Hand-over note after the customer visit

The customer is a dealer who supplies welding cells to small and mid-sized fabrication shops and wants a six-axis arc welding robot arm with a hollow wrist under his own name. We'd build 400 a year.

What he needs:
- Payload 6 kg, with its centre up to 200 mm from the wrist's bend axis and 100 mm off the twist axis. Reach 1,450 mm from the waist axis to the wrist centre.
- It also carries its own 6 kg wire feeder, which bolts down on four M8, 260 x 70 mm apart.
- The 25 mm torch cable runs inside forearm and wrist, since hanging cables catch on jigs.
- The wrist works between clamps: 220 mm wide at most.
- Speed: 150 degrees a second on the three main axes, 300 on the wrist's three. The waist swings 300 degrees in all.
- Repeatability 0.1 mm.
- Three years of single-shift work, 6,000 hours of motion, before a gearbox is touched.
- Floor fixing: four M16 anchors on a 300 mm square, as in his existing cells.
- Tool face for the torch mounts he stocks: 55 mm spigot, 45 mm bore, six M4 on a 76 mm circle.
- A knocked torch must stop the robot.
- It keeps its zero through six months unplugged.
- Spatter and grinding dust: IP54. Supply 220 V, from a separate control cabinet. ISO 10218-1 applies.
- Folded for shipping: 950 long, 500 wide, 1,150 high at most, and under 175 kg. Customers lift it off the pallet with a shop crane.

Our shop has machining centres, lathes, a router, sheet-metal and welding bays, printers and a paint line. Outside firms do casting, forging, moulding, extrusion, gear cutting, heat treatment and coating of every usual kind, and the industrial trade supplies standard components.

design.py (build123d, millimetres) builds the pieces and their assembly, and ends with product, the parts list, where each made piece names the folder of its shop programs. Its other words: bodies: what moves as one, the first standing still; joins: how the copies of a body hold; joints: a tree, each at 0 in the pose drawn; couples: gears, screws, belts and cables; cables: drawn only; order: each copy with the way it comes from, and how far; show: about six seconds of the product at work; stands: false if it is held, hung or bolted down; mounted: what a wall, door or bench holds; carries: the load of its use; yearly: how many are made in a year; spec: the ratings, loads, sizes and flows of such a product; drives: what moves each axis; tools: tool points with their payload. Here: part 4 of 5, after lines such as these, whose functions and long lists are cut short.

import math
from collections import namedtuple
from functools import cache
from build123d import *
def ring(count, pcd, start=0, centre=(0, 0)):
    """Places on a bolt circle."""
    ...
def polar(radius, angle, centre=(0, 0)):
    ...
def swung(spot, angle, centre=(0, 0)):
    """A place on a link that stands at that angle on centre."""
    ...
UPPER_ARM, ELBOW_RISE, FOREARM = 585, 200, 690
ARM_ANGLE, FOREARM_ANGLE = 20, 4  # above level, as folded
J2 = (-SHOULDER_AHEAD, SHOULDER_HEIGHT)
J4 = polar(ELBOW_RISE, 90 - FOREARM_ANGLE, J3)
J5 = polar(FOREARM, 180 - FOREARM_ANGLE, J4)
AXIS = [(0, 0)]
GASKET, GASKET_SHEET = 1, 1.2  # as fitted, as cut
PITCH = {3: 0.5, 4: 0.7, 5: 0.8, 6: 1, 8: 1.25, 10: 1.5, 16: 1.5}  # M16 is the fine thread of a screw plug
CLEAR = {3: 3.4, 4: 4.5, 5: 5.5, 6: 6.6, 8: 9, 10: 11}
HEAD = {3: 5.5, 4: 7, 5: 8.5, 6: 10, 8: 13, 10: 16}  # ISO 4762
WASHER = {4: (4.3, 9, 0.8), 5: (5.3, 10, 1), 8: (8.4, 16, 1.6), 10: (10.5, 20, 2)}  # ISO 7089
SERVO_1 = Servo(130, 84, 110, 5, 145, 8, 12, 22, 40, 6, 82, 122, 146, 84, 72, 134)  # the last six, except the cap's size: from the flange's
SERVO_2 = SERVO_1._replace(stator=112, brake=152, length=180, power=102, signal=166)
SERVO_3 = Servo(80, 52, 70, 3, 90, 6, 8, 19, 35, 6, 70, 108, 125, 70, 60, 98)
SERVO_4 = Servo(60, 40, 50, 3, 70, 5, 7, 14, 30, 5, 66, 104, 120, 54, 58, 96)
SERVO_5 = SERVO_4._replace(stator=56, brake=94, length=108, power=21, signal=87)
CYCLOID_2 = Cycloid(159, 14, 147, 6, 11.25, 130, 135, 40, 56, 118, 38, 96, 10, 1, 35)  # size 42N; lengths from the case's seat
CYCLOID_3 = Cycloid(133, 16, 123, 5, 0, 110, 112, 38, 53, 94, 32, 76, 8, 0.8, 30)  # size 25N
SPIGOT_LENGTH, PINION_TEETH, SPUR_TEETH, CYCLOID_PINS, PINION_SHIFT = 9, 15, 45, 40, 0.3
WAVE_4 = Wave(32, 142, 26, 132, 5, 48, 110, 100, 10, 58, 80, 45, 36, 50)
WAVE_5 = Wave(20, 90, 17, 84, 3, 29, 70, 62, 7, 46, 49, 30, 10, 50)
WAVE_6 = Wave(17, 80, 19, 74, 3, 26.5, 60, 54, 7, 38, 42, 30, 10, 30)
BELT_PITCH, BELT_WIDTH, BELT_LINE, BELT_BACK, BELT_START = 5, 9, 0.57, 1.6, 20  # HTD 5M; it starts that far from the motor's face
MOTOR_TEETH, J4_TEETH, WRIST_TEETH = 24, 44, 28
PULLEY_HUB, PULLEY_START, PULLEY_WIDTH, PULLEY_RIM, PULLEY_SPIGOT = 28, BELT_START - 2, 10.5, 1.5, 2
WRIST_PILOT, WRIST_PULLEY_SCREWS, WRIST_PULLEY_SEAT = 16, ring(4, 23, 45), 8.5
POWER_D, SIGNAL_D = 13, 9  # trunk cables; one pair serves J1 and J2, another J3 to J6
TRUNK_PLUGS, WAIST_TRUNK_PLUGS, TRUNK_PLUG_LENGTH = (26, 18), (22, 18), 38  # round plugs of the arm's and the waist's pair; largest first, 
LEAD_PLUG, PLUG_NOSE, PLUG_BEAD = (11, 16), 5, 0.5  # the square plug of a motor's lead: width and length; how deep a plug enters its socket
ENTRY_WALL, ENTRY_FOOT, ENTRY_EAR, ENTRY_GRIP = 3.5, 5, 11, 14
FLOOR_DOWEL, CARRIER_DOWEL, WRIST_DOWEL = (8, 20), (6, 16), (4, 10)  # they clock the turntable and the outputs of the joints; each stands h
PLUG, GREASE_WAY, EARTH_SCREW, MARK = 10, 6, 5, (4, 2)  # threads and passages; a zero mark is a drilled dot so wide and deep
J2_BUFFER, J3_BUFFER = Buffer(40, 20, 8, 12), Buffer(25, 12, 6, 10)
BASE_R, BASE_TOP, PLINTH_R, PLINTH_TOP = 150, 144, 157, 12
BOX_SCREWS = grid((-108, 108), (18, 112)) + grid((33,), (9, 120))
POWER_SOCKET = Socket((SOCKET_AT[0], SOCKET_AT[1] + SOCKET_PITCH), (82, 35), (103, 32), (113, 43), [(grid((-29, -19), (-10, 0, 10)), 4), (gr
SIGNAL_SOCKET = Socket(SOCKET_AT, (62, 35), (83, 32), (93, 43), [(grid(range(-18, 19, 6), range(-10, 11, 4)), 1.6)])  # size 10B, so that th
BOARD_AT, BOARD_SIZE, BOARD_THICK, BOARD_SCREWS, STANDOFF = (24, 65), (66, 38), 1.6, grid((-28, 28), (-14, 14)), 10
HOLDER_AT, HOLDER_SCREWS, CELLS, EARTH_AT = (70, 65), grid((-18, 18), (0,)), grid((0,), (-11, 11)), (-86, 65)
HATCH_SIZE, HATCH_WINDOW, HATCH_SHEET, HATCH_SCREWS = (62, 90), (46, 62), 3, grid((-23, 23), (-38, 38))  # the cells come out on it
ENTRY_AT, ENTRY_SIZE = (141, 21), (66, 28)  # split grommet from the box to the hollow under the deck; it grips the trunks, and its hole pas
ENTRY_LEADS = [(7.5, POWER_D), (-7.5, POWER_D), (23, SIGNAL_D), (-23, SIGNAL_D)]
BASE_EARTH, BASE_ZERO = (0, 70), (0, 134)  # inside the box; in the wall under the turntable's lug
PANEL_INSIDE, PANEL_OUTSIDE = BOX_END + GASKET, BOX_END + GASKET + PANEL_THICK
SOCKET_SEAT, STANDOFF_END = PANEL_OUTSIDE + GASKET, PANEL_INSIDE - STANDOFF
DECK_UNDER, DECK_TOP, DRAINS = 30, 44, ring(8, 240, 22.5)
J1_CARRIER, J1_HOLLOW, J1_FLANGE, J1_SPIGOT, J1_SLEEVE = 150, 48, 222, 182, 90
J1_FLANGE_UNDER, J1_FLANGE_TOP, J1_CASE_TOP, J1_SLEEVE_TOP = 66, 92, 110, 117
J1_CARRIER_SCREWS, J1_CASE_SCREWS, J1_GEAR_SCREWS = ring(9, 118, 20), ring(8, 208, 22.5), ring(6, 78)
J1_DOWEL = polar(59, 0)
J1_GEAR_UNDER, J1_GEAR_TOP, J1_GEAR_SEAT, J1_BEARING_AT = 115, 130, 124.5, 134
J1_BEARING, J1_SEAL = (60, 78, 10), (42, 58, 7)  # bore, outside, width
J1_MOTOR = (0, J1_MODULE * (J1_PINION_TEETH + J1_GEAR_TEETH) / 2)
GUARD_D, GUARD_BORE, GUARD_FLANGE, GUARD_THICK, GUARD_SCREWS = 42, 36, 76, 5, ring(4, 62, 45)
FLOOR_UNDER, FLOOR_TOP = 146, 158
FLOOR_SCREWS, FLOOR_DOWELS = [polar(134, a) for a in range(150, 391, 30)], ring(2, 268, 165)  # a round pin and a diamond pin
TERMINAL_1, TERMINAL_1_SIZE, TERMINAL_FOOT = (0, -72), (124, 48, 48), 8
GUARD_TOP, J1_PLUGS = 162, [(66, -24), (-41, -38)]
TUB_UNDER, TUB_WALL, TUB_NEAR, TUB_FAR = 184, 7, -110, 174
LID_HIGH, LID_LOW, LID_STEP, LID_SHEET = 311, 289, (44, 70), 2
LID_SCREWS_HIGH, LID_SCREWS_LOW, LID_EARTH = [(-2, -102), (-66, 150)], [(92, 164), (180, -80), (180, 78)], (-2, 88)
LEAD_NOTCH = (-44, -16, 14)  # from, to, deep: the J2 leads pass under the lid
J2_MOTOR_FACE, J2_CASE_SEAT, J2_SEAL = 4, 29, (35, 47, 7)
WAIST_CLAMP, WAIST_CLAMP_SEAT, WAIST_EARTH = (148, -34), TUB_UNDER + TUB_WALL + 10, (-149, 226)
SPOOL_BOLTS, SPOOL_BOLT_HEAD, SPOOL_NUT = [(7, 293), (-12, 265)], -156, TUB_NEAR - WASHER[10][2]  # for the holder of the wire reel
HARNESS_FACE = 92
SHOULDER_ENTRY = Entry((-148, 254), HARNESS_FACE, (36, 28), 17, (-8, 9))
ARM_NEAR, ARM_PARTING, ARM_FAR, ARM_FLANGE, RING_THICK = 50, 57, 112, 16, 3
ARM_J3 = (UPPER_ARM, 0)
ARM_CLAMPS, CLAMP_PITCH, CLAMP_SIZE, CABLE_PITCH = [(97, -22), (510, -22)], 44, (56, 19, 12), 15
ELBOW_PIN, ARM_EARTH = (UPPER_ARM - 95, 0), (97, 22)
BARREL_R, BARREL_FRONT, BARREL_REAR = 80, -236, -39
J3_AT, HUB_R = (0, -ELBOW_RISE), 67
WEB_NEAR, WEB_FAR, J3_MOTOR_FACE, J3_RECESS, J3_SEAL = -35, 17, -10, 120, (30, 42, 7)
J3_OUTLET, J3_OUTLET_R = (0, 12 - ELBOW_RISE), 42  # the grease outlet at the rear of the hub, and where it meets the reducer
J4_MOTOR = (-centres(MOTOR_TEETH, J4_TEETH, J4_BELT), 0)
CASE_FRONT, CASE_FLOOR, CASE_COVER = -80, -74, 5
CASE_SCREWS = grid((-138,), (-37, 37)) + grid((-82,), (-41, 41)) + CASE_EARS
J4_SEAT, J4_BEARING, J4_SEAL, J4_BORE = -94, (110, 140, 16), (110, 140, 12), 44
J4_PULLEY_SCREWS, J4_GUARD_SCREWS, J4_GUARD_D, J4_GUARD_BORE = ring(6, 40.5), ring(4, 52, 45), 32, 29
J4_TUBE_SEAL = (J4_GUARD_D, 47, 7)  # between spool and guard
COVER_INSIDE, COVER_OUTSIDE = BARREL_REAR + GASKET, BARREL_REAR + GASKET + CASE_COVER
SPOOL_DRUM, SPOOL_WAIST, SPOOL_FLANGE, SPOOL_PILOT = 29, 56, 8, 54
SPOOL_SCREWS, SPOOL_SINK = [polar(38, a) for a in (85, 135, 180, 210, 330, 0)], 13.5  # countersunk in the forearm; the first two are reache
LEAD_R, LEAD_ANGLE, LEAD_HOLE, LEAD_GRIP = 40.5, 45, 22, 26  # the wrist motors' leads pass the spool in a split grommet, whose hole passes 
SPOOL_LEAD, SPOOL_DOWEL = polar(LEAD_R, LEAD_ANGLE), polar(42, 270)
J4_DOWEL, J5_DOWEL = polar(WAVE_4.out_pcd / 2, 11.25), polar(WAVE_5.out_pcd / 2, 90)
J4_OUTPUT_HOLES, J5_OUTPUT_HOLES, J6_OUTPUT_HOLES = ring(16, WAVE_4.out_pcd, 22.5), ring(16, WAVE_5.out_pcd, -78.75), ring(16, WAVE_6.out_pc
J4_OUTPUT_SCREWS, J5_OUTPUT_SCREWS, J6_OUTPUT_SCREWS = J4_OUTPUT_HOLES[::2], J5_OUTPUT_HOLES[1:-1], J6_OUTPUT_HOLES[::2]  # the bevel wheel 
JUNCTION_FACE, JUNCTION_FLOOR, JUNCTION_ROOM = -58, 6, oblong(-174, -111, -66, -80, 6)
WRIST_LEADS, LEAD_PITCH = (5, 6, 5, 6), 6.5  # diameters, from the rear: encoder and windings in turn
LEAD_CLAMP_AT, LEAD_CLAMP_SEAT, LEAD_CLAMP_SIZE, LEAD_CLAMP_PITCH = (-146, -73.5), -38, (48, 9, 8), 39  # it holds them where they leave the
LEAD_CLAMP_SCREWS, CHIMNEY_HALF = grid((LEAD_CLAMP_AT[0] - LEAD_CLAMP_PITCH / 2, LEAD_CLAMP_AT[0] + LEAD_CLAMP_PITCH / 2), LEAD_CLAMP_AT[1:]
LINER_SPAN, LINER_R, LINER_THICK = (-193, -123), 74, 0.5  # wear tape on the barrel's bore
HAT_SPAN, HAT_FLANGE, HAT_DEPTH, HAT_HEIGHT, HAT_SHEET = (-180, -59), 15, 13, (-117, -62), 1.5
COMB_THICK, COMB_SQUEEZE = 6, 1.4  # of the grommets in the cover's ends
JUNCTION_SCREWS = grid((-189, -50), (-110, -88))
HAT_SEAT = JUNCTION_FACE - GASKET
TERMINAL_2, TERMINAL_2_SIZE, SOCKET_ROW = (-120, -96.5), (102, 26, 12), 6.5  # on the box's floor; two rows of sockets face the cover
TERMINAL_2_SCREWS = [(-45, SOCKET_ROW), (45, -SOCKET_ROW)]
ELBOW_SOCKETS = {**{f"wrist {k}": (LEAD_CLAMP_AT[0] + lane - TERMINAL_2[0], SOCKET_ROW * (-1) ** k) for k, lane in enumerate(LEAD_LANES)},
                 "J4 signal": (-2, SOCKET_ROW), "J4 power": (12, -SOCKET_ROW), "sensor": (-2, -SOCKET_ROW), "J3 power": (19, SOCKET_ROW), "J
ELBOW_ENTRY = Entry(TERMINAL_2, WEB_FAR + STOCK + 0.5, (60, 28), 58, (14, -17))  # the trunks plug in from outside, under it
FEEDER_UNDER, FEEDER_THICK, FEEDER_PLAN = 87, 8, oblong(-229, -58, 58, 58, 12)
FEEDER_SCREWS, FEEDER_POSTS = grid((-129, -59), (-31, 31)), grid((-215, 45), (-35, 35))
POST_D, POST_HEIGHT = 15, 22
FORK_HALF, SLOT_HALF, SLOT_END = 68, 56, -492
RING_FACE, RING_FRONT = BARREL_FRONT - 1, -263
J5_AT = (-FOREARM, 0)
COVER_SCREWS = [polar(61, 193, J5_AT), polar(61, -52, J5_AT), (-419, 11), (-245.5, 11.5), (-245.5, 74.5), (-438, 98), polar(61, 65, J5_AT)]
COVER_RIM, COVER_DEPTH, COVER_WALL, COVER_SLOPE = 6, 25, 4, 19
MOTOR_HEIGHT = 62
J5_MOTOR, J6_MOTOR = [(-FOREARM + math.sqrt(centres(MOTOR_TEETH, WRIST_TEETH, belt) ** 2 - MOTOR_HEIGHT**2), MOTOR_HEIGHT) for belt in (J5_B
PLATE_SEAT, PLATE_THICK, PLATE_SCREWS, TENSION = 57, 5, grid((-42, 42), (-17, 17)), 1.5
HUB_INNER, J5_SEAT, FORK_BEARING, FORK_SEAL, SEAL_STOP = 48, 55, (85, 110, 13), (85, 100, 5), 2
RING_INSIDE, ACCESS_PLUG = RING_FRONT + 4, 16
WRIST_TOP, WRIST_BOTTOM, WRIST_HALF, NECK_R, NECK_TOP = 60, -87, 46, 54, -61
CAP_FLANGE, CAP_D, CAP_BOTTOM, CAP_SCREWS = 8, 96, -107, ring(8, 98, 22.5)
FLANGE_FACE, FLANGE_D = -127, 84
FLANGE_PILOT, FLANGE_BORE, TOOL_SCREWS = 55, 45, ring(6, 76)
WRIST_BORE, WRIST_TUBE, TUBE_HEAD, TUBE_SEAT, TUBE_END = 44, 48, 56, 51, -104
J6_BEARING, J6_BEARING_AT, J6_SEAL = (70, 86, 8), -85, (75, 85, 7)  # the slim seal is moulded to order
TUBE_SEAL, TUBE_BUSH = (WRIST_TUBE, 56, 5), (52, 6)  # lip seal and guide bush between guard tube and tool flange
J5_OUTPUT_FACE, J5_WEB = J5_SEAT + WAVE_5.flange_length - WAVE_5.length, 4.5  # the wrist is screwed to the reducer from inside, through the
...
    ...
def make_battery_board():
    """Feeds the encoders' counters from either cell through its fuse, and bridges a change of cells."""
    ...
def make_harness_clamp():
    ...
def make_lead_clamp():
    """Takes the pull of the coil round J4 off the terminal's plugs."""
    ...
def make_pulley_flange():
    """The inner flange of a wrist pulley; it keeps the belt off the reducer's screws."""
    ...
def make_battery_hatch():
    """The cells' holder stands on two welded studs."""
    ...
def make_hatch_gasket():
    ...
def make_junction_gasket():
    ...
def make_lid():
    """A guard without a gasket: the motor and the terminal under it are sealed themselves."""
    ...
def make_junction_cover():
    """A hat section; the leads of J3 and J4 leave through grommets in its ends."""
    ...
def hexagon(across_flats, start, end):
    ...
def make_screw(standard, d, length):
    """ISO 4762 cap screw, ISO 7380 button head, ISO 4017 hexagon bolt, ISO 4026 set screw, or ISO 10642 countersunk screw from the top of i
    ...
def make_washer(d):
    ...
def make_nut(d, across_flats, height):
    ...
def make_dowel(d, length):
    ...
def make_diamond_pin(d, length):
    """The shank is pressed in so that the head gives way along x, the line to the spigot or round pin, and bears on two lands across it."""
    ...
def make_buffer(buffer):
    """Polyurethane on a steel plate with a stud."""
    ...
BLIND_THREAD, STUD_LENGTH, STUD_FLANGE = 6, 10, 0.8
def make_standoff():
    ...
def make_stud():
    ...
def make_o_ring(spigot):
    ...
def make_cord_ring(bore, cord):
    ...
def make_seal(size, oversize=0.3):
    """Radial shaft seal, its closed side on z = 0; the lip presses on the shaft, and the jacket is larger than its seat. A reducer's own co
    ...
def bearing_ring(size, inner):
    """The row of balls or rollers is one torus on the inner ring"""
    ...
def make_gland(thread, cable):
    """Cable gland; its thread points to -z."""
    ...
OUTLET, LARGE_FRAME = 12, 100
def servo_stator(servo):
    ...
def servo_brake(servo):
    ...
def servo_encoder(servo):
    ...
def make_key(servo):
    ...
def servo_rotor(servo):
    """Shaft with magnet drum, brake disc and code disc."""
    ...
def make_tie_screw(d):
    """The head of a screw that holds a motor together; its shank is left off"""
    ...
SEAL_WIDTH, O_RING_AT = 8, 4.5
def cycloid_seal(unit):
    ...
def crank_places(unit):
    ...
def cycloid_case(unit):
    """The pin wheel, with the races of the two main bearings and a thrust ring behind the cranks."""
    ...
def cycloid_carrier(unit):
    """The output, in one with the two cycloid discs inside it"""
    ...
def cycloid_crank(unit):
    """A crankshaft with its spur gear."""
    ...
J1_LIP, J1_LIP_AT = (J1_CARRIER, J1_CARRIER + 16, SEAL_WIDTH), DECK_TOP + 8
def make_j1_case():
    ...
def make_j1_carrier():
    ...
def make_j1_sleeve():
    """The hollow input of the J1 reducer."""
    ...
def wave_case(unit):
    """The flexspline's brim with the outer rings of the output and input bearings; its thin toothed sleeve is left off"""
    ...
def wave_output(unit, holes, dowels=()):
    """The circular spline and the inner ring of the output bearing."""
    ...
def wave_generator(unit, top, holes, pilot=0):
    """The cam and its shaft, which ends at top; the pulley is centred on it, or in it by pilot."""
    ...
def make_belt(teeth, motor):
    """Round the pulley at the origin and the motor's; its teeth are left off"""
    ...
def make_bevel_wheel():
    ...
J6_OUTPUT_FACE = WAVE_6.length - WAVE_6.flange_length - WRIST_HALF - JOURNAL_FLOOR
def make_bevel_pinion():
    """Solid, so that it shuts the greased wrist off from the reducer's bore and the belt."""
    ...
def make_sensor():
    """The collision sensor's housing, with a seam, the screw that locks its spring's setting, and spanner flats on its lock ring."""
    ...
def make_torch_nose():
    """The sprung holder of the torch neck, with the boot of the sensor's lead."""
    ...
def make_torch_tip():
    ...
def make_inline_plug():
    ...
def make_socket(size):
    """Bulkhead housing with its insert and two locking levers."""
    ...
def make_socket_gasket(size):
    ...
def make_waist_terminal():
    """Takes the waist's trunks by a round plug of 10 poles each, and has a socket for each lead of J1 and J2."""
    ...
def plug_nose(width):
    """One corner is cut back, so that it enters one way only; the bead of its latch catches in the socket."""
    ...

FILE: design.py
def make_elbow_terminal():
    """The leads of J3 to J6 and of the sensor plug into its face; the trunks' inlets reach through the box's far wall."""
    (length, width, height), reach = TERMINAL_2_SIZE, JUNCTION_FLOOR - ELBOW_ENTRY.face
    with BuildPart() as block:
        extrude(sketch(around((0, 0), length, width, 4)), height)
        pin_holes(TERMINAL_2_SCREWS, CLEAR[4], "Z", 0, TERMINAL_FOOT)
        pin_holes(TERMINAL_2_SCREWS, HEAD[4] + 1, "Z", TERMINAL_FOOT, height)
        add([Pos(*spot, height) * plug_nose(LEAD_PLUG[0] - 2) for spot in ELBOW_SOCKETS.values()], mode=Mode.SUBTRACT)
        for lane, d in zip(ELBOW_ENTRY.lanes, TRUNK_PLUGS):
            add(disc(d, "Z", reach, 0, (lane, 0)))
            add(on("-Z", (lane, 0), reach) * plug_nose(d / 2), mode=Mode.SUBTRACT)
    return block.part


def make_lead_plug():
    with BuildPart() as plug:
        extrude(sketch(around((0, 0), LEAD_PLUG[0], LEAD_PLUG[0], 1)), LEAD_PLUG[1])
        add(plug_nose(LEAD_PLUG[0] - 2))
    return plug.part


def make_trunk_plug(d):
    with BuildPart() as plug:
        revolve(stepped(Turned(0, [(d, 14), (d - 3, TRUNK_PLUG_LENGTH)], [(0, TRUNK_PLUG_LENGTH)])), Axis.Z)
        add(plug_nose(d / 2))
    return plug.part


def make_entry_frame(entry):
    """Its two halves are drawn as one"""
    window = around((0, 0), *entry.window, 3)
    with BuildPart() as frame:
        extrude(sketch(around((0, 0), *entry_flange(entry), 6)), ENTRY_FOOT)
        extrude(sketch(window, inset=-ENTRY_WALL), entry.height)
        extrude(sketch(window), entry.height, mode=Mode.SUBTRACT)
        pin_holes(entry_screws(entry), CLEAR[5], "Z", 0, ENTRY_FOOT)
    return frame.part


def make_entry_grommet(entry):
    return make_grommet(entry.window, 3, zip(entry.lanes, (POWER_D, SIGNAL_D)), ENTRY_GRIP)


def make_entry_gasket(entry):
    return flat_piece(Flat(around((0, 0), *entry_flange(entry), 6), GASKET_SHEET, [(entry_screws(entry), CLEAR[5])], [around((0, 0), *entry.window, 6)]))


def make_access_plug():
    with BuildPart() as plug:
        revolve(stepped(Turned(-6, [(ACCESS_PLUG, 0), (ACCESS_PLUG + 4, 3)], [(0, 3)])), Axis.Z)
        add(hexagon(8, -2, 3), mode=Mode.SUBTRACT)
    return plug.part


GROMMET_LEADS = [swung(spot, LEAD_ANGLE) for spot in ((-3.4, -3.4), (3.4, -3.4), (3.4, 3.4), (-3.4, 3.4))]  # of the wrist's leads, from the middle of their hole


def make_spool_grommet():
    with BuildPart() as grommet:
        add(disc(LEAD_HOLE + 0.8, "Z", 0, LEAD_GRIP))
        for spot, d in zip(GROMMET_LEADS, WRIST_LEADS):
            pin_holes([spot], d, "Z", 0, LEAD_GRIP)
    return grommet.part


def make_barrel_liner():
    """It ends on both sides of the chimney."""
    with BuildPart() as liner:
        add(disc(2 * LINER_R, "X", *LINER_SPAN, bore=2 * (LINER_R - LINER_THICK)))
        add(prism([(0, 0, 0), (*polar(2 * LINER_R, 223), 0), (*polar(2 * LINER_R, 244), 0)], "X", *LINER_SPAN), mode=Mode.SUBTRACT)
    return liner.part


CELL_D, CELL_LENGTH, CELL_HEIGHT = 14.3, 50.3, 9.2


def make_cell():
    return turned([(0, 0), (CELL_D / 2, 0), (CELL_D / 2, CELL_LENGTH - 1.2), (2.55, CELL_LENGTH - 1.2), (2.55, CELL_LENGTH), (0, CELL_LENGTH)])


def make_cell_holder():
    with BuildPart() as holder:
        extrude(sketch(around((0, 0), 56, 40, 2)), CELL_HEIGHT + 2.5)
        pin_holes([(v, CELL_HEIGHT) for _, v in CELLS], CELL_D, "X", -CELL_LENGTH / 2, CELL_LENGTH / 2)
        pin_holes(HOLDER_SCREWS, CLEAR[3], "Z", 0, 3)
        pin_holes(HOLDER_SCREWS, 6, "Z", 3, 14)
    return holder.part


NOTCH_MIDDLE = ((LEAD_NOTCH[0] + LEAD_NOTCH[1]) / 2, LID_HIGH - LEAD_NOTCH[2] / 2)
J2_LEADS = [(6, 8), (-6, 6)]  # place in the grommet, diameter


def make_grommet(size, corner, leads, depth=12):
    with BuildPart() as grommet:
        extrude(sketch(around((0, 0), *size, corner)), -depth)
        for u, d in leads:
            pin_holes([(u, 0)], d, "Z", -depth, 0)
    return grommet.part


COMB_AT = (TERMINAL_2[0], HAT_SEAT - (HAT_DEPTH - HAT_SHEET) / 2)


def make_comb(leads):
    """Shuts an end of the junction cover; leads gives each one's socket and diameter."""
    size = (HAT_SPAN[1] - HAT_SPAN[0] - 2 * HAT_SHEET + COMB_SQUEEZE, HAT_DEPTH - HAT_SHEET + COMB_SQUEEZE)
    return make_grommet(size, 2, [(ELBOW_SOCKETS[name][0], d) for name, d in leads.items()], COMB_THICK)


# ---- Places

WORLD = Location()
ARM = Pos(J2[0], 0, J2[1]) * Rot(0, -ARM_ANGLE, 0)
ELBOW = Pos(J4[0], 0, J4[1]) * Rot(0, FOREARM_ANGLE, 0)
WRIST = Pos(J5[0], 0, J5[1])
MOTOR_1, MOTOR_2 = on("-Z", J1_MOTOR, FLOOR_TOP, 90), on("+Y", J2, J2_MOTOR_FACE)
MOTOR_3, MOTOR_4 = ELBOW * on("+Y", J3_AT, J3_MOTOR_FACE, 180), ELBOW * on("+X", J4_MOTOR, CASE_FRONT, -90)
MOTOR_5, MOTOR_6 = ELBOW * on("+Y", J5_MOTOR, PLATE_SEAT), ELBOW * on("-Y", J6_MOTOR, -PLATE_SEAT)
ROTOR_2, ROTOR_3 = ARM * on("+Y", (0, 0), J2_MOTOR_FACE), ARM * on("+Y", ARM_J3, J3_MOTOR_FACE)  # in mesh with the cranks
CASE_2, CASE_3 = on("+Y", J2, J2_CASE_SEAT), ELBOW * on("+Y", J3_AT, WEB_FAR)
CARRIER_2, CARRIER_3 = ARM * on("+Y", (0, 0), J2_CASE_SEAT), ARM * on("+Y", ARM_J3, WEB_FAR)
CASE_4, CASE_5, CASE_6 = ELBOW * on("+X", (0, 0), J4_SEAT), ELBOW * on("+Y", J5_AT, J5_SEAT), WRIST * on("-Y", (0, 0), -WRIST_HALF - JOURNAL_FLOOR)
OUTPUT_5, BEVEL_6, SPOOL_4 = WRIST * on("+Y", (0, 0), J5_SEAT), WRIST * on("+Y"), ELBOW * on("+X", (0, 0), RING_FACE)
HUB_4, HUB_5, HUB_6 = CASE_FRONT + PULLEY_START + PULLEY_RIM - J4_SEAT, PLATE_SEAT + PULLEY_START - J5_SEAT, PLATE_SEAT + PULLEY_START - WRIST_HALF - JOURNAL_FLOOR  # the ends of the reducers' inputs
PULLEY_4, PULLEY_5, PULLEY_6 = CASE_4 * Pos(0, 0, HUB_4), CASE_5 * Pos(0, 0, HUB_5 + PULLEY_RIM), CASE_6 * Pos(0, 0, HUB_6 + PULLEY_RIM)
BOARD_PLACE, HOLDER_PLACE, HATCH_PLACE = on("-X", BOARD_AT, STANDOFF_END, -90), on("-X", HOLDER_AT, SOCKET_SEAT - STANDOFF, -90), on("+X", HOLDER_AT, SOCKET_SEAT)
STANDOFFS = [place * Pos(*spot, -STANDOFF) for place, spots in ((BOARD_PLACE, BOARD_SCREWS), (HOLDER_PLACE, HOLDER_SCREWS)) for spot in spots]
TERMINAL_1_PLACE, TERMINAL_2_PLACE = on("+Z", TERMINAL_1, FLOOR_TOP), ELBOW * on("-Y", TERMINAL_2, JUNCTION_FLOOR)
ENTRY_1, ENTRY_2 = on("+Y", SHOULDER_ENTRY.at, SHOULDER_ENTRY.face + GASKET), ELBOW * on("+Y", ELBOW_ENTRY.at, ELBOW_ENTRY.face + GASKET)
LEAD_CLAMP_PLACE = ELBOW * on("-Z", (LEAD_CLAMP_AT[0], LEAD_CLAMP_SEAT), LEAD_CLAMP_AT[1] + LEAD_CLAMP_SIZE[2] / 2)
PLUG_PLACE = ELBOW * Pos(-6, -80, -121) * Rot(0, -145, 0)
DECK = FEEDER_UNDER + FEEDER_THICK
WAIST_CLAMP_PLACE = Pos(WAIST_CLAMP[0] - CLAMP_SIZE[2] / 2, WAIST_CLAMP[1], WAIST_CLAMP_SEAT) * Rot(0, 90, 0) * Rot(0, 0, 90)
CARRIER_DOWELS = [radial("+Z", J1_DOWEL, DECK_TOP), *(ARM * radial("-Y", carrier_dowel(unit, centre), face, centre) for unit, centre, face in ARM_HUBS.values()), SPOOL_4 * radial("-Z", SPOOL_DOWEL, 0)]
WRIST_DOWELS = [SPOOL_4 * radial("+Z", J4_DOWEL, SPOOL_END), WRIST * radial("+Y", J5_DOWEL, J5_OUTPUT_FACE), WRIST * radial("-Z", FLANGE_DOWEL, J6_SHAFT_END), WRIST * radial("-Z", TOOL_DOWEL, FLANGE_FACE),
                WRIST * radial("-Z", SENSOR_DOWEL, ADAPTER_END)]


def motor_glands(motor, servo):
    return motor * on("+X", (0, -servo.power), servo.frame / 2 + OUTLET), motor * on("+X", (0, -servo.signal), servo.cap / 2 + 2)


def tie_places(motor, servo):
    """On the brake's end; on the large frames also on the stator's and round the encoder's cap."""
    if servo.frame > LARGE_FRAME:
        return [motor * on("-Z", spot, at) for pcd, start, at in ((143, -30, -servo.stator), (106, 15, -servo.brake), (93, 38, -servo.brake)) for spot in ring(4, pcd, start)]
    return [motor * on("-Z", spot, -servo.brake) for spot in ring(4, servo.frame + 2.5, 20)]


# side: where the head looks; seat: the face under it. Screws that stay in get thread locker, the flush grease plugs sealant; the faces under earth screws are bare.
# The reducers' screws are class 12.9. At a friction of 0.15 the carriers' hold 2460 N m on J2 (9 x 38 kN) and 1230 on J3 (9 x 24 kN), five times the rated torque.
# Those of the wrist's outputs hold 570 N m on J4 (8 x 9.5 kN), 200 on J5 (14 x 3.1 kN) and 100 on J6 (8 x 3.1 kN); the forearm's hold 340 (6 x 10 kN) and the torch mount's 87 (4 x 5.5 kN).
Screws = namedtuple("Screws", "d length body frame side spots seat finish standard", defaults=["blackened steel", "ISO4762"])
PAINTED, BRIGHT = "#e8591c paint", "zinc steel"
SCREWS = {
    "J1 carrier screw": Screws(10, 30, "base", WORLD, "-Z", J1_CARRIER_SCREWS, DECK_UNDER),
    "J1 guard screw": Screws(4, 12, "base", WORLD, "-Z", GUARD_SCREWS, J1_GUARD.start),
    "J1 drain plug": Screws(PLUG, 10, "base", WORLD, "+Y", BASE_JIG["drain plug"].spots, DRAIN_FACE, standard="ISO4026"),
    "Base earth screw": Screws(EARTH_SCREW, 8, "base", WORLD, "+X", [BASE_EARTH], BASE_R + 1.5, BRIGHT),
    "Panel screw": Screws(5, 12, "base", WORLD, "+X", BOX_SCREWS, PANEL_OUTSIDE),
    "Socket screw": Screws(4, 10, "base", WORLD, "+X", SOCKET_HOLES, SOCKET_SEAT + 5, BRIGHT),
    "Hatch screw": Screws(4, 10, "base", HATCH_PLACE, "+Z", HATCH_SCREWS, HATCH_SHEET, BRIGHT),
    "Board screw": Screws(3, 6, "base", BOARD_PLACE, "+Z", BOARD_SCREWS, BOARD_THICK, BRIGHT),
    "Holder screw": Screws(3, 8, "base", HOLDER_PLACE, "+Z", HOLDER_SCREWS, 3, BRIGHT),
    "J1 case screw": Screws(8, 40, "turntable", WORLD, "-Z", J1_CASE_SCREWS, J1_FLANGE_UNDER),
    "Centre gear screw": Screws(5, 16, "J1 input", WORLD, "+Z", J1_GEAR_SCREWS, J1_GEAR_SEAT),
    "J1 set screw": Screws(5, 6, "J1 rotor", MOTOR_1, "+Y", J1_SET_SCREW.spots, SERVO_1.shaft / 2 + 6, standard="ISO4026"),
    "J1 motor bolt": Screws(8, 25, "turntable", WORLD, "+Z", motor_screws(SERVO_1, J1_MOTOR), FLOOR_TOP + SERVO_1.flange),
    "J1 grease plug": Screws(PLUG, 10, "turntable", WORLD, "+Z", J1_PLUGS, FLOOR_TOP),
    "Waist terminal screw": Screws(4, 16, "turntable", TERMINAL_1_PLACE, "+Z", terminal_screws((0, 0), TERMINAL_1_SIZE), TERMINAL_FOOT),
    "Floor screw": Screws(8, 25, "turntable", WORLD, "-Z", FLOOR_SCREWS, FLOOR_UNDER),
    "Waist clamp screw": Screws(5, 30, "turntable", WORLD, "+Z", WAIST_CLAMP_TAPS.spots, WAIST_CLAMP_SEAT + CLAMP_SIZE[1]),
    "Shoulder entry screw": Screws(5, 14, "turntable", ENTRY_1, "+Z", entry_screws(SHOULDER_ENTRY), ENTRY_FOOT),
    "Waist earth screw": Screws(EARTH_SCREW, 8, "turntable", WORLD, "+Y", [WAIST_EARTH], HARNESS_FACE, BRIGHT),
    "Upper lid screw": Screws(4, 10, "turntable", WORLD, "+Z", LID_SCREWS_HIGH, LID_HIGH + LID_SHEET, PAINTED, "ISO7380"),
    "Lower lid screw": Screws(4, 10, "turntable", WORLD, "+Z", LID_SCREWS_LOW, LID_LOW + LID_SHEET, PAINTED, "ISO7380"),
    "Lid earth screw": Screws(4, 6, "turntable", WORLD, "+Z", [LID_EARTH], LID_HIGH + LID_SHEET, PAINTED, "ISO7380"),
    "Reel bolt": Screws(10, 60, "turntable", WORLD, "-Y", SPOOL_BOLTS, SPOOL_BOLT_HEAD, BRIGHT, "ISO4017"),  # parked loosely until the reel's holder is fitted
    "J2 case screw": Screws(6, 25, "turntable", WORLD, "+Y", case_screws(CYCLOID_2, J2), J2_CASE_SEAT + CYCLOID_2.flange_length),
    "J2 outlet plug": Screws(PLUG, 10, "turntable", J2_OUTLET_PLACE, "+Z", AXIS, 0, PAINTED, "ISO4026"),
    "J2 motor bolt": Screws(8, 25, "turntable", WORLD, "-Y", motor_screws(SERVO_2, J2), J2_MOTOR_FACE - SERVO_2.flange),
    "J2 pinion screw": Screws(5, 50, "J2 rotor", ROTOR_2, "+Z", AXIS, J2_TEETH.end),
    "J2 carrier screw": Screws(CYCLOID_2.out_screw, 35, "upper arm", CARRIER_2, "+Z", carrier_screws(CYCLOID_2, (0, 0)), CYCLOID_2.length + ARM_FLANGE + RING_THICK),
    "J3 carrier screw": Screws(CYCLOID_3.out_screw, 35, "upper arm", CARRIER_3, "+Z", carrier_screws(CYCLOID_3, (0, 0)), CYCLOID_3.length + ARM_FLANGE + RING_THICK),
    "Arm earth screw": Screws(EARTH_SCREW, 8, "upper arm", ARM, "+Y", [ARM_EARTH], ARM_FAR, BRIGHT),
    **{f"{axis} grease plug": Screws(PLUG, 10, "upper arm", ARM, "+Y", [centre], face + ARM_FLANGE) for axis, (_, centre, face) in ARM_HUBS.items()},
    "Clamp screw": Screws(5, 30, "upper arm", ARM, "+Y", ARM_CUTS["clamp screws"].spots, ARM_FAR + CLAMP_SIZE[1]),
    "J3 case screw": Screws(5, 30, "elbow", ELBOW, "+Y", case_screws(CYCLOID_3, J3_AT), WEB_FAR + CYCLOID_3.flange_length),
    "J3 outlet plug": Screws(PLUG, 10, "elbow", ELBOW, "+X", [J3_OUTLET], HUB_R + 1, PAINTED, "ISO4026"),
    "J3 motor bolt": Screws(6, 16, "elbow", ELBOW, "-Y", motor_screws(SERVO_3, J3_AT), J3_MOTOR_FACE - SERVO_3.flange),
    "J3 pinion screw": Screws(5, 55, "J3 rotor", ROTOR_3, "+Z", AXIS, J3_TEETH.end),
    "J4 case screw": Screws(5, 35, "elbow", CASE_4, "+Z", wave_screws(WAVE_4), WAVE_4.flange_length),
    "J4 output screw": Screws(5, 16, "forearm", SPOOL_4, "-Z", J4_OUTPUT_SCREWS, SPOOL_END - SPOOL_FLANGE),
    "J4 pulley screw": Screws(3, 20, "J4 input", PULLEY_4, "+Z", J4_PULLEY_SCREWS, PULLEY_TOP),
    "J4 motor bolt": Screws(5, 20, "elbow", ELBOW, "-X", motor_screws(SERVO_4, J4_MOTOR), CASE_FRONT - SERVO_4.flange, BRIGHT),
    "Belt cover screw": Screws(4, 14, "elbow", ELBOW, "+X", CASE_SCREWS, COVER_OUTSIDE, PAINTED),
    "J4 guard screw": Screws(4, 10, "elbow", ELBOW, "+X", J4_GUARD_SCREWS, COVER_OUTSIDE - J4_GUARD.start),
    "Elbow terminal screw": Screws(4, 14, "elbow", TERMINAL_2_PLACE, "+Z", TERMINAL_2_SCREWS, TERMINAL_FOOT),
    "Elbow entry screw": Screws(5, 14, "elbow", ENTRY_2, "+Z", entry_screws(ELBOW_ENTRY), ENTRY_FOOT),
    "Lead clamp screw": Screws(4, 16, "elbow", ELBOW, "-Y", LEAD_CLAMP_SCREWS, LEAD_CLAMP_SEAT - LEAD_CLAMP_SIZE[1]),
    "Junction screw": Screws(4, 10, "elbow", ELBOW, "-Y", JUNCTION_SCREWS, HAT_SEAT - HAT_SHEET, PAINTED),
    "Feeder screw": Screws(8, 20, "elbow", ELBOW, "+Z", FEEDER_SCREWS, DECK + WASHER[8][2]),
    "Post screw": Screws(8, 45, "elbow", ELBOW, "+Z", FEEDER_POSTS, FEEDER_UNDER + 45),

    "Spool screw": Screws(6, 35, "forearm", ELBOW, "-X", SPOOL_SCREWS, RING_INSIDE, standard="ISO10642"),
    "J5 case screw": Screws(3, 25, "forearm", CASE_5, "+Z", wave_screws(WAVE_5), WAVE_5.flange_length),
    "J5 output screw": Screws(3, 10, "wrist", WRIST, "-Y", J5_OUTPUT_SCREWS, J5_OUTPUT_FACE - J5_WEB),
    "J6 output screw": Screws(3, 8, "J6 pinion", BEVEL_6, "+Z", J6_OUTPUT_SCREWS, J6_OUTPUT_FACE + HUB_FLANGE),
    "J6 case screw": Screws(3, 30, "wrist", CASE_6, "+Z", wave_screws(WAVE_6), WAVE_6.flange_length),
    "Bevel pinion screw": Screws(4, 14, "J6 pinion", BEVEL_6, "+Z", PINION_SCREWS, PINION_SCREW_SEAT),
    "Bevel wheel screw": Screws(3, 16, "tool", WRIST, "-Z", J6_WHEEL_SCREWS, WHEEL_SCREW_SEAT),
    "Wrist cap screw": Screws(4, 16, "wrist", WRIST, "-Z", CAP_SCREWS, CAP_SEAT),
    "Wrist grease plug": Screws(6, 6, "wrist", WRIST, "+X", [WRIST_PLUG], WRIST_BACK, PAINTED, "ISO4026"),
    "Flange screw": Screws(4, 30, "tool", WRIST, "-Z", FLANGE_SCREWS, FLANGE_SCREW_SEAT),
    "Adapter screw": Screws(4, 30, "tool", WRIST, "-Z", TOOL_SCREWS, ADAPTER_SEAT),
    "Sensor screw": Screws(4, 20, "tool", WRIST, "-Z", SENSOR_SCREWS, SENSOR_SEAT),
    "Near cover screw": Screws(4, 14, "forearm", ELBOW, "-Y", COVER_SCREWS, -COVER_FACE - COVER_RIM, PAINTED),
    "Far cover screw": Screws(4, 14, "forearm", ELBOW, "+Y", COVER_SCREWS, COVER_FACE + COVER_RIM, PAINTED),
}
for axis, motor in (("J4", MOTOR_4), ("J5", MOTOR_5), ("J6", MOTOR_6)):
    SCREWS[f"{axis} set screw"] = Screws(4, 6, f"{axis} rotor", motor, "+Y", PULLEY_SET_SCREW.spots, SERVO_4.shaft / 2 + 6, standard="ISO4026")
for axis, motor, pulley in (("J5", MOTOR_5, PULLEY_5), ("J6", MOTOR_6, PULLEY_6)):
    SCREWS[f"{axis} motor bolt"] = Screws(5, 12, "forearm", motor, "-Z", motor_screws(SERVO_5, (0, 0)), -SERVO_5.flange)
    SCREWS[f"{axis} plate screw"] = Screws(4, 16, "forearm", motor, "+Z", PLATE_SCREWS, PLATE_THICK + WASHER[4][2])
    SCREWS[f"{axis} pulley screw"] = Screws(3, 16, f"{axis} input", pulley, "+Z", WRIST_PULLEY_SCREWS, WRIST_PULLEY_SEAT)


def screws(name):
    row = SCREWS[name]
    return [row.frame * on(row.side, spot, row.seat) * make_screw(row.standard, row.d, row.length) for spot in row.spots]


if __name__ == "__main__":
    assembly = Compound(children=[
        WORLD * make_base(),  # Base-1
        WORLD * make_j1_guard(),  # J1 guard-1
        *[place * make_stop_buffer() for place in STOP_PLACES],  # Stop buffer
        *[place * Pos(0, 0, -CARRIER_DOWEL[1] / 2) * make_diamond_pin(*CARRIER_DOWEL) for place in CARRIER_DOWELS],  # Carrier dowel
        *[place * Pos(0, 0, -WRIST_DOWEL[1] / 2) * make_diamond_pin(*WRIST_DOWEL) for place in WRIST_DOWELS],  # Wrist dowel
        on("-X", (0, ENTRY_AT[1]), ENTRY_AT[0]) * make_grommet((ENTRY_SIZE[0] + 1, ENTRY_SIZE[1] + 1), 4.5, ENTRY_LEADS),  # Base grommet-1
        on("+X", at=PANEL_INSIDE - GASKET_SHEET) * make_panel_gasket(),  # Panel gasket-1
        on("+X", at=PANEL_INSIDE) * make_connector_panel(),  # Connector panel-1
        on("+X", POWER_SOCKET.at, SOCKET_SEAT - GASKET_SHEET) * make_socket_gasket(POWER_SOCKET),  # Socket gasket-1
        on("+X", SIGNAL_SOCKET.at, SOCKET_SEAT - GASKET_SHEET) * make_socket_gasket(SIGNAL_SOCKET),  # Signal socket gasket-1
        on("+X", POWER_SOCKET.at, SOCKET_SEAT) * make_socket(POWER_SOCKET),  # Socket-1
        on("+X", SIGNAL_SOCKET.at, SOCKET_SEAT) * make_socket(SIGNAL_SOCKET),  # Signal socket-1
        HATCH_PLACE * Pos(0, 0, -GASKET_SHEET) * make_hatch_gasket(),  # Hatch gasket-1
        HATCH_PLACE * make_battery_hatch(),  # Battery hatch-1
        *[place * make_standoff() for place in STANDOFFS],  # Standoff
        on("-X", EARTH_AT, PANEL_INSIDE) * make_stud(),  # Earth stud-1
        on("-X", EARTH_AT, PANEL_INSIDE - STUD_FLANGE) * make_nut(4, 7, 3.2),  # Earth nut-1
        BOARD_PLACE * make_battery_board(),  # Battery board-1
        HOLDER_PLACE * make_cell_holder(),  # Cell holder-1
        *[HOLDER_PLACE * on("+X", (v, CELL_HEIGHT), -CELL_LENGTH / 2) * make_cell() for _, v in CELLS],  # Cell
        WORLD * make_j1_carrier(),  # J1 carrier-1
        WORLD * make_j1_case(),  # J1 case-1
        WORLD * make_j1_sleeve(),  # J1 sleeve-1
        Pos(0, 0, J1_LIP_AT) * make_seal(J1_LIP, 0),  # J1 output seal-1
        Pos(0, 0, J1_FLANGE_TOP + O_RING_AT) * make_o_ring(J1_SPIGOT),  # J1 O-ring-1
        WORLD * make_centre_gear(),  # Centre gear-1
        Pos(0, 0, J1_BEARING_AT) * bearing_ring(J1_BEARING, True),  # J1 inner ring-1
        Pos(0, 0, J1_BEARING_AT) * bearing_ring(J1_BEARING, False),  # J1 outer ring-1
        WORLD * make_gear_housing(),  # Gear housing-1
        on("-Z", at=FLOOR_TOP) * make_seal(J1_SEAL),  # J1 tube seal-1
        MOTOR_1 * servo_stator(SERVO_1),  # J1 stator-1
        MOTOR_1 * servo_brake(SERVO_1),  # J1 brake-1
        MOTOR_1 * servo_encoder(SERVO_1),  # J1 encoder-1
        MOTOR_1 * servo_rotor(SERVO_1),  # J1 rotor-1
        MOTOR_1 * make_key(SERVO_1),  # J1 key-1
        motor_glands(MOTOR_1, SERVO_1)[0] * make_gland(16, 8),  # J1 power gland-1
        motor_glands(MOTOR_1, SERVO_1)[1] * make_gland(12, 6),  # J1 encoder gland-1
        MOTOR_1 * make_j1_pinion(),  # J1 pinion-1
        TERMINAL_1_PLACE * make_waist_terminal(),  # Waist terminal-1
        on("+Z", FLOOR_DOWELS[0], FLOOR_TOP - FLOOR_DOWEL[1] / 2) * make_dowel(*FLOOR_DOWEL),  # Dowel-1
        radial("+Z", FLOOR_DOWELS[1], FLOOR_TOP - FLOOR_DOWEL[1] / 2) * make_diamond_pin(*FLOOR_DOWEL),  # Diamond pin-1
        WORLD * make_turntable(),  # Turntable-1
        on("-Y", NOTCH_MIDDLE, TUB_NEAR) * make_grommet((LEAD_NOTCH[1] - LEAD_NOTCH[0], LEAD_NOTCH[2]), 0, J2_LEADS),  # Lid grommet-1
        WORLD * make_lid(),  # Lid-1
        on("-Z", LID_EARTH, LID_HIGH) * make_nut(4, 7, 3.2),  # Earth nut-2
        on("-Y", SPOOL_BOLTS[0], SPOOL_NUT) * make_nut(10, 16, 8.4),  # Reel nut-1
        on("+Y", SPOOL_BOLTS[0], SPOOL_NUT) * make_washer(10),  # Reel washer-1
        ENTRY_1 * make_entry_frame(SHOULDER_ENTRY),  # Shoulder entry-1
        ENTRY_1 * Pos(0, 0, SHOULDER_ENTRY.height) * make_entry_grommet(SHOULDER_ENTRY),  # Shoulder entry grommet-1
        ENTRY_1 * Pos(0, 0, -GASKET_SHEET) * make_entry_gasket(SHOULDER_ENTRY),  # Shoulder entry gasket-1
        MOTOR_2 * servo_stator(SERVO_2),  # J2 stator-1
        MOTOR_2 * servo_brake(SERVO_2),  # J2 brake-1
        MOTOR_2 * servo_encoder(SERVO_2),  # J2 encoder-1
        ROTOR_2 * servo_rotor(SERVO_2),  # J2 rotor-1
        ROTOR_2 * make_key(SERVO_2),  # J2 key-1
        motor_glands(MOTOR_2, SERVO_2)[0] * make_gland(16, 8),  # J2 power gland-1
        motor_glands(MOTOR_2, SERVO_2)[1] * make_gland(12, 6),  # J2 encoder gland-1
        *[place * make_tie_screw(8) for place in tie_places(MOTOR_2, SERVO_2)],  # J2 tie screw
        CASE_2 * cycloid_case(CYCLOID_2),  # J2 case-1
        CARRIER_2 * cycloid_carrier(CYCLOID_2),  # J2 carrier-1
        *[CARRIER_2 * place * cycloid_crank(CYCLOID_2) for place in crank_places(CYCLOID_2)],  # J2 crank
        CASE_2 * on("-Z", at=CYCLOID_2.nose_end) * make_seal(cycloid_seal(CYCLOID_2), 0),  # J2 output seal-1
        CASE_2 * Pos(0, 0, -O_RING_AT) * make_o_ring(CYCLOID_2.spigot),  # J2 O-ring-1
        CASE_2 * Pos(0, 0, -SPIGOT_LENGTH - 1 - J2_SEAL[2]) * make_seal(J2_SEAL),  # J2 input seal-1
        ROTOR_2 * make_j2_pinion(),  # J2 pinion-1
        *[place * make_buffer(J2_BUFFER) for place in J2_BUFFER_PLACES],  # J2 buffer
        ARM * make_upper_arm(),  # Upper arm-1
        CARRIER_2 * Pos(0, 0, CYCLOID_2.length + ARM_FLANGE) * make_j2_pressure_ring(),  # J2 pressure ring-1
        CARRIER_3 * Pos(0, 0, CYCLOID_3.length + ARM_FLANGE) * make_j3_pressure_ring(),  # J3 pressure ring-1
        *[ARM * Pos(x - CLAMP_SIZE[2] / 2, ARM_FAR, z) * Rot(0, 90, 0) * make_harness_clamp() for x, z in ARM_CLAMPS],  # Harness clamp
        WAIST_CLAMP_PLACE * make_harness_clamp(),  # Harness clamp-3
        MOTOR_3 * servo_stator(SERVO_3),  # J3 stator-1
        MOTOR_3 * servo_brake(SERVO_3),  # J3 brake-1
        MOTOR_3 * servo_encoder(SERVO_3),  # J3 encoder-1
        ROTOR_3 * servo_rotor(SERVO_3),  # J3 rotor-1
        ROTOR_3 * make_key(SERVO_3),  # J3 key-1
        *[place * make_tie_screw(6) for place in tie_places(MOTOR_3, SERVO_3)],  # J3 tie screw
        CASE_3 * cycloid_case(CYCLOID_3),  # J3 case-1
        CARRIER_3 * cycloid_carrier(CYCLOID_3),  # J3 carrier-1
        *[CARRIER_3 * place * cycloid_crank(CYCLOID_3) for place in crank_places(CYCLOID_3)],  # J3 crank
        CASE_3 * on("-Z", at=CYCLOID_3.nose_end) * make_seal(cycloid_seal(CYCLOID_3), 0),  # J3 output seal-1
        CASE_3 * Pos(0, 0, -O_RING_AT) * make_o_ring(CYCLOID_3.spigot),  # J3 O-ring-1
        CASE_3 * Pos(0, 0, -SPIGOT_LENGTH - 1 - J3_SEAL[2]) * make_seal(J3_SEAL),  # J3 input seal-1
        ROTOR_3 * make_j3_pinion(),  # J3 pinion-1
        *[ELBOW * place * make_buffer(J3_BUFFER) for place in J3_BUFFER_PLACES],  # J3 buffer
        ELBOW * make_elbow(),  # Elbow-1
        TERMINAL_2_PLACE * make_elbow_terminal(),  # Elbow terminal-1
        *[TERMINAL_2_PLACE * Pos(*spot, TERMINAL_2_SIZE[2]) * make_lead_plug() for spot in ELBOW_SOCKETS.values()],  # Lead plug
        ENTRY_2 * Pos(ELBOW_ENTRY.lanes[0], 0, -GASKET) * make_trunk_plug(TRUNK_PLUGS[0]),  # Power trunk plug-1
        ENTRY_2 * Pos(ELBOW_ENTRY.lanes[1], 0, -GASKET) * make_trunk_plug(TRUNK_PLUGS[1]),  # Signal trunk plug-1
        ENTRY_2 * make_entry_frame(ELBOW_ENTRY),  # Elbow entry-1
        ENTRY_2 * Pos(0, 0, ELBOW_ENTRY.height) * make_entry_grommet(ELBOW_ENTRY),  # Elbow entry grommet-1
        ENTRY_2 * Pos(0, 0, -GASKET_SHEET) * make_entry_gasket(ELBOW_ENTRY),  # Elbow entry gasket-1
        LEAD_CLAMP_PLACE * make_lead_clamp(),  # Lead clamp-1
        ELBOW * make_barrel_liner(),  # Barrel liner-1
        ELBOW * on("-Y", at=HAT_SEAT + GASKET_SHEET) * make_junction_gasket(),  # Junction gasket-1
        ELBOW * make_junction_cover(),  # Junction cover-1
        ELBOW * on("+Z", COMB_AT, HAT_HEIGHT[0] + COMB_THICK) * make_comb({"sensor": 3, "J3 power": 6, "J3 signal": 5}),  # Lower comb-1
        ELBOW * on("+Z", COMB_AT, HAT_HEIGHT[1]) * make_comb({"J4 signal": 5, "J4 power": 6}),  # Upper comb-1
        PLUG_PLACE * make_inline_plug(),  # Sensor plug-1
        ELBOW * Pos(0, 0, FEEDER_UNDER) * make_feeder_plate(),  # Feeder plate-1
        *[ELBOW * on("+Z", spot, DECK) * make_washer(8) for spot in FEEDER_SCREWS],  # Feeder washer
        *[ELBOW * on("+Z", spot, DECK) * make_feeder_post() for spot in FEEDER_POSTS],  # Feeder post
        *[ELBOW * on("+Z", spot, DECK + POST_HEIGHT) * make_nut(8, 13, 4) for spot in FEEDER_POSTS],  # Post nut
        MOTOR_4 * servo_stator(SERVO_4),  # J4 stator-1
        MOTOR_4 * servo_brake(SERVO_4),  # J4 brake-1
        MOTOR_4 * servo_encoder(SERVO_4),  # J4 encoder-1
        MOTOR_4 * servo_rotor(SERVO_4),  # J4 rotor-1
        MOTOR_4 * make_key(SERVO_4),  # J4 key-1
        *[place * make_tie_screw(5) for place in tie_places(MOTOR_4, SERVO_4)],  # J4 tie screw
        *[ELBOW * on("+X", spot, CASE_FLOOR) * make_washer(5) for spot in motor_screws(SERVO_4, J4_MOTOR)],  # J4 motor washer
        *[ELBOW * on("+X", spot, CASE_FLOOR + WASHER[5][2]) * make_nut(5, 8, 4.7) for spot in motor_screws(SERVO_4, J4_MOTOR)],  # J4 motor nut
        *[motor * make_motor_pulley() for motor in (MOTOR_4, MOTOR_5, MOTOR_6)],  # Motor pulley
        ELBOW * on("+X", at=CASE_FRONT + BELT_START) * make_belt(J4_TEETH, J4_MOTOR),  # J4 belt-1
        PULLEY_4 * make_j4_pulley(),  # J4 pulley-1
        CASE_4 * wave_case(WAVE_4),  # J4 flexspline-1
        CASE_4 * wave_output(WAVE_4, J4_OUTPUT_HOLES, [J4_DOWEL]),  # J4 circular spline-1
        CASE_4 * wave_generator(WAVE_4, HUB_4, J4_PULLEY_SCREWS),  # J4 wave generator-1
        ELBOW * on("+X", at=COVER_INSIDE - GASKET_SHEET) * make_belt_gasket(),  # Belt gasket-1
        ELBOW * on("+X", at=COVER_INSIDE) * make_belt_cover(),  # Belt cover-1
        ELBOW * on("-X", at=COVER_OUTSIDE) * make_j4_guard(),  # J4 guard-1
        SPOOL_4 * Pos(0, 0, SPOOL_DRUM - J4_BEARING[2]) * bearing_ring(J4_BEARING, True),  # J4 inner ring-1
        SPOOL_4 * Pos(0, 0, SPOOL_DRUM - J4_BEARING[2]) * bearing_ring(J4_BEARING, False),  # J4 outer ring-1
        ELBOW * on("+X", at=BARREL_FRONT) * make_seal(J4_SEAL),  # J4 seal-1
        SPOOL_4 * make_j4_spool(),  # J4 spool-1
        SPOOL_4 * Pos(0, 0, SPOOL_SEAL_AT) * make_seal(J4_TUBE_SEAL),  # J4 tube seal-1
        SPOOL_4 * Pos(*SPOOL_LEAD, 0) * make_spool_grommet(),  # Spool grommet-1
        ELBOW * make_forearm(),  # Forearm-1
        *[ELBOW * on("-X", spot, SLOT_END) * make_access_plug() for spot in FORK_JIG["access plugs"].spots],  # Access plug
        MOTOR_5 * servo_stator(SERVO_5),  # J5 stator-1
        MOTOR_5 * servo_brake(SERVO_5),  # J5 brake-1
        MOTOR_5 * servo_encoder(SERVO_5),  # J5 encoder-1
        MOTOR_5 * servo_rotor(SERVO_5),  # J5 rotor-1
        MOTOR_5 * make_key(SERVO_5),  # J5 key-1
        MOTOR_6 * servo_stator(SERVO_5),  # J6 stator-1
        MOTOR_6 * servo_brake(SERVO_5),  # J6 brake-1
        MOTOR_6 * servo_encoder(SERVO_5),  # J6 encoder-1
        MOTOR_6 * servo_rotor(SERVO_5),  # J6 rotor-1
        MOTOR_6 * make_key(SERVO_5),  # J6 key-1
        *[motor * make_motor_plate() for motor in (MOTOR_5, MOTOR_6)],  # Motor plate
        *[motor * on("+Z", spot, PLATE_THICK) * make_washer(4) for motor in (MOTOR_5, MOTOR_6) for spot in PLATE_SCREWS],  # Plate washer
        ELBOW * on("-Y", J5_AT, PLATE_SEAT + BELT_START + BELT_WIDTH) * make_belt(WRIST_TEETH, (J5_MOTOR[0] + FOREARM, MOTOR_HEIGHT)),  # J5 belt-1
        ELBOW * on("-Y", J5_AT, -PLATE_SEAT - BELT_START) * make_belt(WRIST_TEETH, (J6_MOTOR[0] + FOREARM, MOTOR_HEIGHT)),  # J6 belt-1
        *[place * make_wrist_pulley() for place in (PULLEY_5, PULLEY_6)],  # Wrist pulley
        *[place * Pos(0, 0, -PULLEY_RIM) * make_pulley_flange() for place in (PULLEY_5, PULLEY_6)],  # Pulley flange
        CASE_5 * wave_case(WAVE_5),  # J5 flexspline-1
        OUTPUT_5 * wave_output(WAVE_5, J5_OUTPUT_HOLES, [(J5_DOWEL[0], -J5_DOWEL[1])]),  # J5 circular spline-1
        CASE_5 * wave_generator(WAVE_5, HUB_5, WRIST_PULLEY_SCREWS, WRIST_PILOT),  # J5 wave generator-1
        ELBOW * on("+Y", J5_AT, -FORK_HALF) * bearing_ring(FORK_BEARING, True),  # J5 inner ring-1
        ELBOW * on("+Y", J5_AT, -FORK_HALF) * bearing_ring(FORK_BEARING, False),  # J5 outer ring-1
        ELBOW * on("-Y", J5_AT, -HUB_INNER - SEAL_STOP) * make_seal(FORK_SEAL),  # J5 seal-1
        *[ELBOW * on("-Y", at=face) * make_forearm_gasket() for face in (GASKET_SHEET - COVER_FACE, COVER_FACE)],  # Forearm gasket
        ELBOW * make_near_cover(),  # Near cover-1
        ELBOW * make_far_cover(),  # Far cover-1
        WRIST * make_wrist_housing(),  # Wrist housing-1
        CASE_6 * Pos(0, 0, -JOURNAL_FLOOR) * make_wrist_journal(),  # Wrist journal-1
        CASE_6 * wave_case(WAVE_6),  # J6 flexspline-1
        CASE_6 * wave_output(WAVE_6, J6_OUTPUT_HOLES),  # J6 circular spline-1
        CASE_6 * wave_generator(WAVE_6, HUB_6, WRIST_PULLEY_SCREWS, WRIST_PILOT),  # J6 wave generator-1
        BEVEL_6 * Pos(0, 0, J6_OUTPUT_FACE) * make_pinion_hub(),  # Pinion hub-1
        BEVEL_6 * Pos(0, 0, J6_OUTPUT_FACE + HUB_HEIGHT) * make_bevel_shim(),  # Bevel shim-1
        BEVEL_6 * make_bevel_pinion(),  # Bevel pinion-1

        WRIST * make_bevel_wheel(),  # Bevel wheel-1
        WRIST * make_j6_shaft(),  # J6 shaft-1
        WRIST * Pos(0, 0, J6_BEARING_AT) * bearing_ring(J6_BEARING, True),  # J6 inner ring-1
        WRIST * Pos(0, 0, J6_BEARING_AT) * bearing_ring(J6_BEARING, False),  # J6 outer ring-1
        WRIST * Pos(0, 0, CAP_BOTTOM) * make_seal(J6_SEAL),  # J6 seal-1
        WRIST * make_wrist_cap(),  # Wrist cap-1
        WRIST * make_wrist_guard(),  # Wrist guard-1
        WRIST * make_blanking_cap(),  # Blanking cap-1
        WRIST * Pos(0, 0, CAP_GROOVE) * make_cord_ring(WRIST_BORE - 6, CAP_CORD),  # Cap O-ring-1
        WRIST * Pos(0, 0, TUBE_SEAL_AT) * make_seal(TUBE_SEAL),  # J6 tube seal-1
        WRIST * Pos(0, 0, TUBE_BUSH_AT) * make_guide_bush(),  # Guide bush-1
        WRIST * make_tool_flange(),  # Tool flange-1
        WRIST * make_torch_adapter(),  # Torch adapter-1
        WRIST * make_sensor(),  # Collision sensor-1
        WRIST * make_torch_nose(),  # Torch holder-1
        WRIST * make_torch_tip(),  # Torch contact-1
        *screws("J1 carrier screw"),  # J1 carrier screw
        *screws("J1 guard screw"),  # J1 guard screw
        *screws("J1 drain plug"),  # J1 drain plug
        *screws("Base earth screw"),  # Base earth screw
        *screws("Panel screw"),  # Panel screw
        *screws("Socket screw"),  # Socket screw
        *screws("Board screw"),  # Board screw
        *screws("Holder screw"),  # Holder screw
        *screws("J1 case screw"),  # J1 case screw
        *screws("Centre gear screw"),  # Centre gear screw
        *screws("J1 set screw"),  # J1 set screw
        *screws("J1 motor bolt"),  # J1 motor bolt
        *screws("J1 grease plug"),  # J1 grease plug
        *screws("Waist terminal screw"),  # Waist terminal screw
        *screws("Floor screw"),  # Floor screw
        *screws("Waist clamp screw"),  # Waist clamp screw
        *screws("Waist earth screw"),  # Waist earth screw
        *screws("Upper lid screw"),  # Upper lid screw
        *screws("Lower lid screw"),  # Lower lid screw
        *screws("Lid earth screw"),  # Lid earth screw
        *screws("Reel bolt"),  # Reel bolt
        *screws("J2 case screw"),  # J2 case screw
        *screws("J2 outlet plug"),  # J2 outlet plug
        *screws("J2 motor bolt"),  # J2 motor bolt
        *screws("J2 pinion screw"),  # J2 pinion screw
        *screws("J2 carrier screw"),  # J2 carrier screw
        *screws("J3 carrier screw"),  # J3 carrier screw
        *screws("Arm earth screw"),  # Arm earth screw
        *screws("J2 grease plug"),  # J2 grease plug
        *screws("J3 grease plug"),  # J3 grease plug
        *screws("Clamp screw"),  # Clamp screw
        *screws("J3 case screw"),  # J3 case screw
        *screws("J3 outlet plug"),  # J3 outlet plug
        *screws("J3 motor bolt"),  # J3 motor bolt
        *screws("J3 pinion screw"),  # J3 pinion screw
        *screws("J4 case screw"),  # J4 case screw
        *screws("J4 output screw"),  # J4 output screw
        *screws("J4 pulley screw"),  # J4 pulley screw
        *screws("J4 motor bolt"),  # J4 motor bolt
        *screws("Belt cover screw"),  # Belt cover screw
        *screws("J4 guard screw"),  # J4 guard screw
        *screws("Elbow terminal screw"),  # Elbow terminal screw
        *screws("Junction screw"),  # Junction screw
        *screws("Feeder screw"),  # Feeder screw
        *screws("Post screw"),  # Post screw
        *screws("Spool screw"),  # Spool screw
        *screws("J5 case screw"),  # J5 case screw
        *screws("J5 output screw"),  # J5 output screw
        *screws("J6 case screw"),  # J6 case screw
        *screws("Bevel pinion screw"),  # Bevel pinion screw
        *screws("Bevel wheel screw"),  # Bevel wheel screw
        *screws("Wrist cap screw"),  # Wrist cap screw
        *screws("Wrist grease plug"),  # Wrist grease plug
        *screws("Hatch screw"),  # Hatch screw
        *screws("Shoulder entry screw"),  # Shoulder entry screw
        *screws("Elbow entry screw"),  # Elbow entry screw
        *screws("Lead clamp screw"),  # Lead clamp screw
        *screws("J6 output screw"),  # J6 output screw
        *screws("Sensor screw"),  # Sensor screw
        *screws("Flange screw"),  # Flange screw
        *screws("Adapter screw"),  # Adapter screw
        *screws("Near cover screw"),  # Near cover screw
        *screws("Far cover screw"),  # Far cover screw
        *screws("J4 set screw"),  # J4 set screw
        *screws("J5 set screw"),  # J5 set screw
        *screws("J6 set screw"),  # J6 set screw
        *screws("J5 motor bolt"),  # J5 motor bolt
        *screws("J5 plate screw"),  # J5 plate screw
        *screws("J5 pulley screw"),  # J5 pulley screw
        *screws("J6 motor bolt"),  # J6 motor bolt
        *screws("J6 plate screw"),  # J6 plate screw
        *screws("J6 pulley screw"),  # J6 pulley screw
    ])


# ---- The product

IRON, STEEL, GEAR_STEEL, SHEET = "ductile iron", "steel C45", "case-hardening steel 16MnCr5", "steel DC01"
CAST_ALLOY, ALLOY, HARD_ALLOY, RUBBER, ACETAL = "aluminium A356", "aluminium 6061-T6", "aluminium 7075-T6", "rubber NBR", "acetal (POM)"
MADE = [
    (IRON, "black paint", ["Base"]),
    (IRON, PAINTED, ["Gear housing", "Turntable"]),
    (CAST_ALLOY, PAINTED, ["Upper arm", "Elbow", "Forearm", "Near cover", "Far cover", "Wrist housing"]),
    (ALLOY, PAINTED, ["Wrist cap", "Blanking cap", "Belt cover"]),
    (ALLOY, "aluminium", ["J4 spool", "Wrist guard", "Torch adapter", "Motor pulley", "J4 pulley", "Wrist pulley"]),
    (ALLOY, "#1c1c1e paint", ["Feeder plate"]),
    (ALLOY, "black anodised", ["J4 guard"]),
    (HARD_ALLOY, "aluminium", ["J6 shaft", "Motor plate", "Wrist journal"]),
    (HARD_ALLOY, "black anodised", ["Tool flange"]),
    (STEEL, "blackened steel", ["J1 guard", "J2 pressure ring", "J3 pressure ring", "Pinion hub"]),
    (GEAR_STEEL, "steel", ["Centre gear", "J1 pinion", "J2 pinion", "J3 pinion"]),
    (SHEET, PAINTED, ["Lid", "Junction cover"]),
    (SHEET, "black paint", ["Connector panel", "Battery hatch"]),
    ("stainless steel 304", "stainless steel", ["Bevel shim", "Pulley flange"]),
    (RUBBER, "black rubber", ["Panel gasket", "Hatch gasket", "Junction gasket", "Belt gasket", "Forearm gasket", "Stop buffer"]),
    (ACETAL, "white plastic", ["Feeder post"]),
    (ACETAL, "black plastic", ["Harness clamp", "Lead clamp", "Guide bush"]),
    ("FR4", "green plastic", ["Battery board"]),
]


def xyz(vector):
    return [round(v, 3) for v in vector]


def toward(frame, side):
    return (frame * Pos(way(side))).position - frame.position


def tapped(spots, d, start, end):
    return [{"male": False, "d": d, "pitch": PITCH[d], "from": [*spot, start], "to": [*spot, end]} for spot in spots]


def shank(d, length):
    return [{"male": True, "d": d, "pitch": PITCH[d], "from": [0, 0, 0], "to": [0, 0, -length]}]


def bought(name, finish, grams=0, material="steel", threads=()):
    return {word: value for word, value in dict(bought=name, finish=finish, material=material, grams=grams, threads=threads).items() if value}
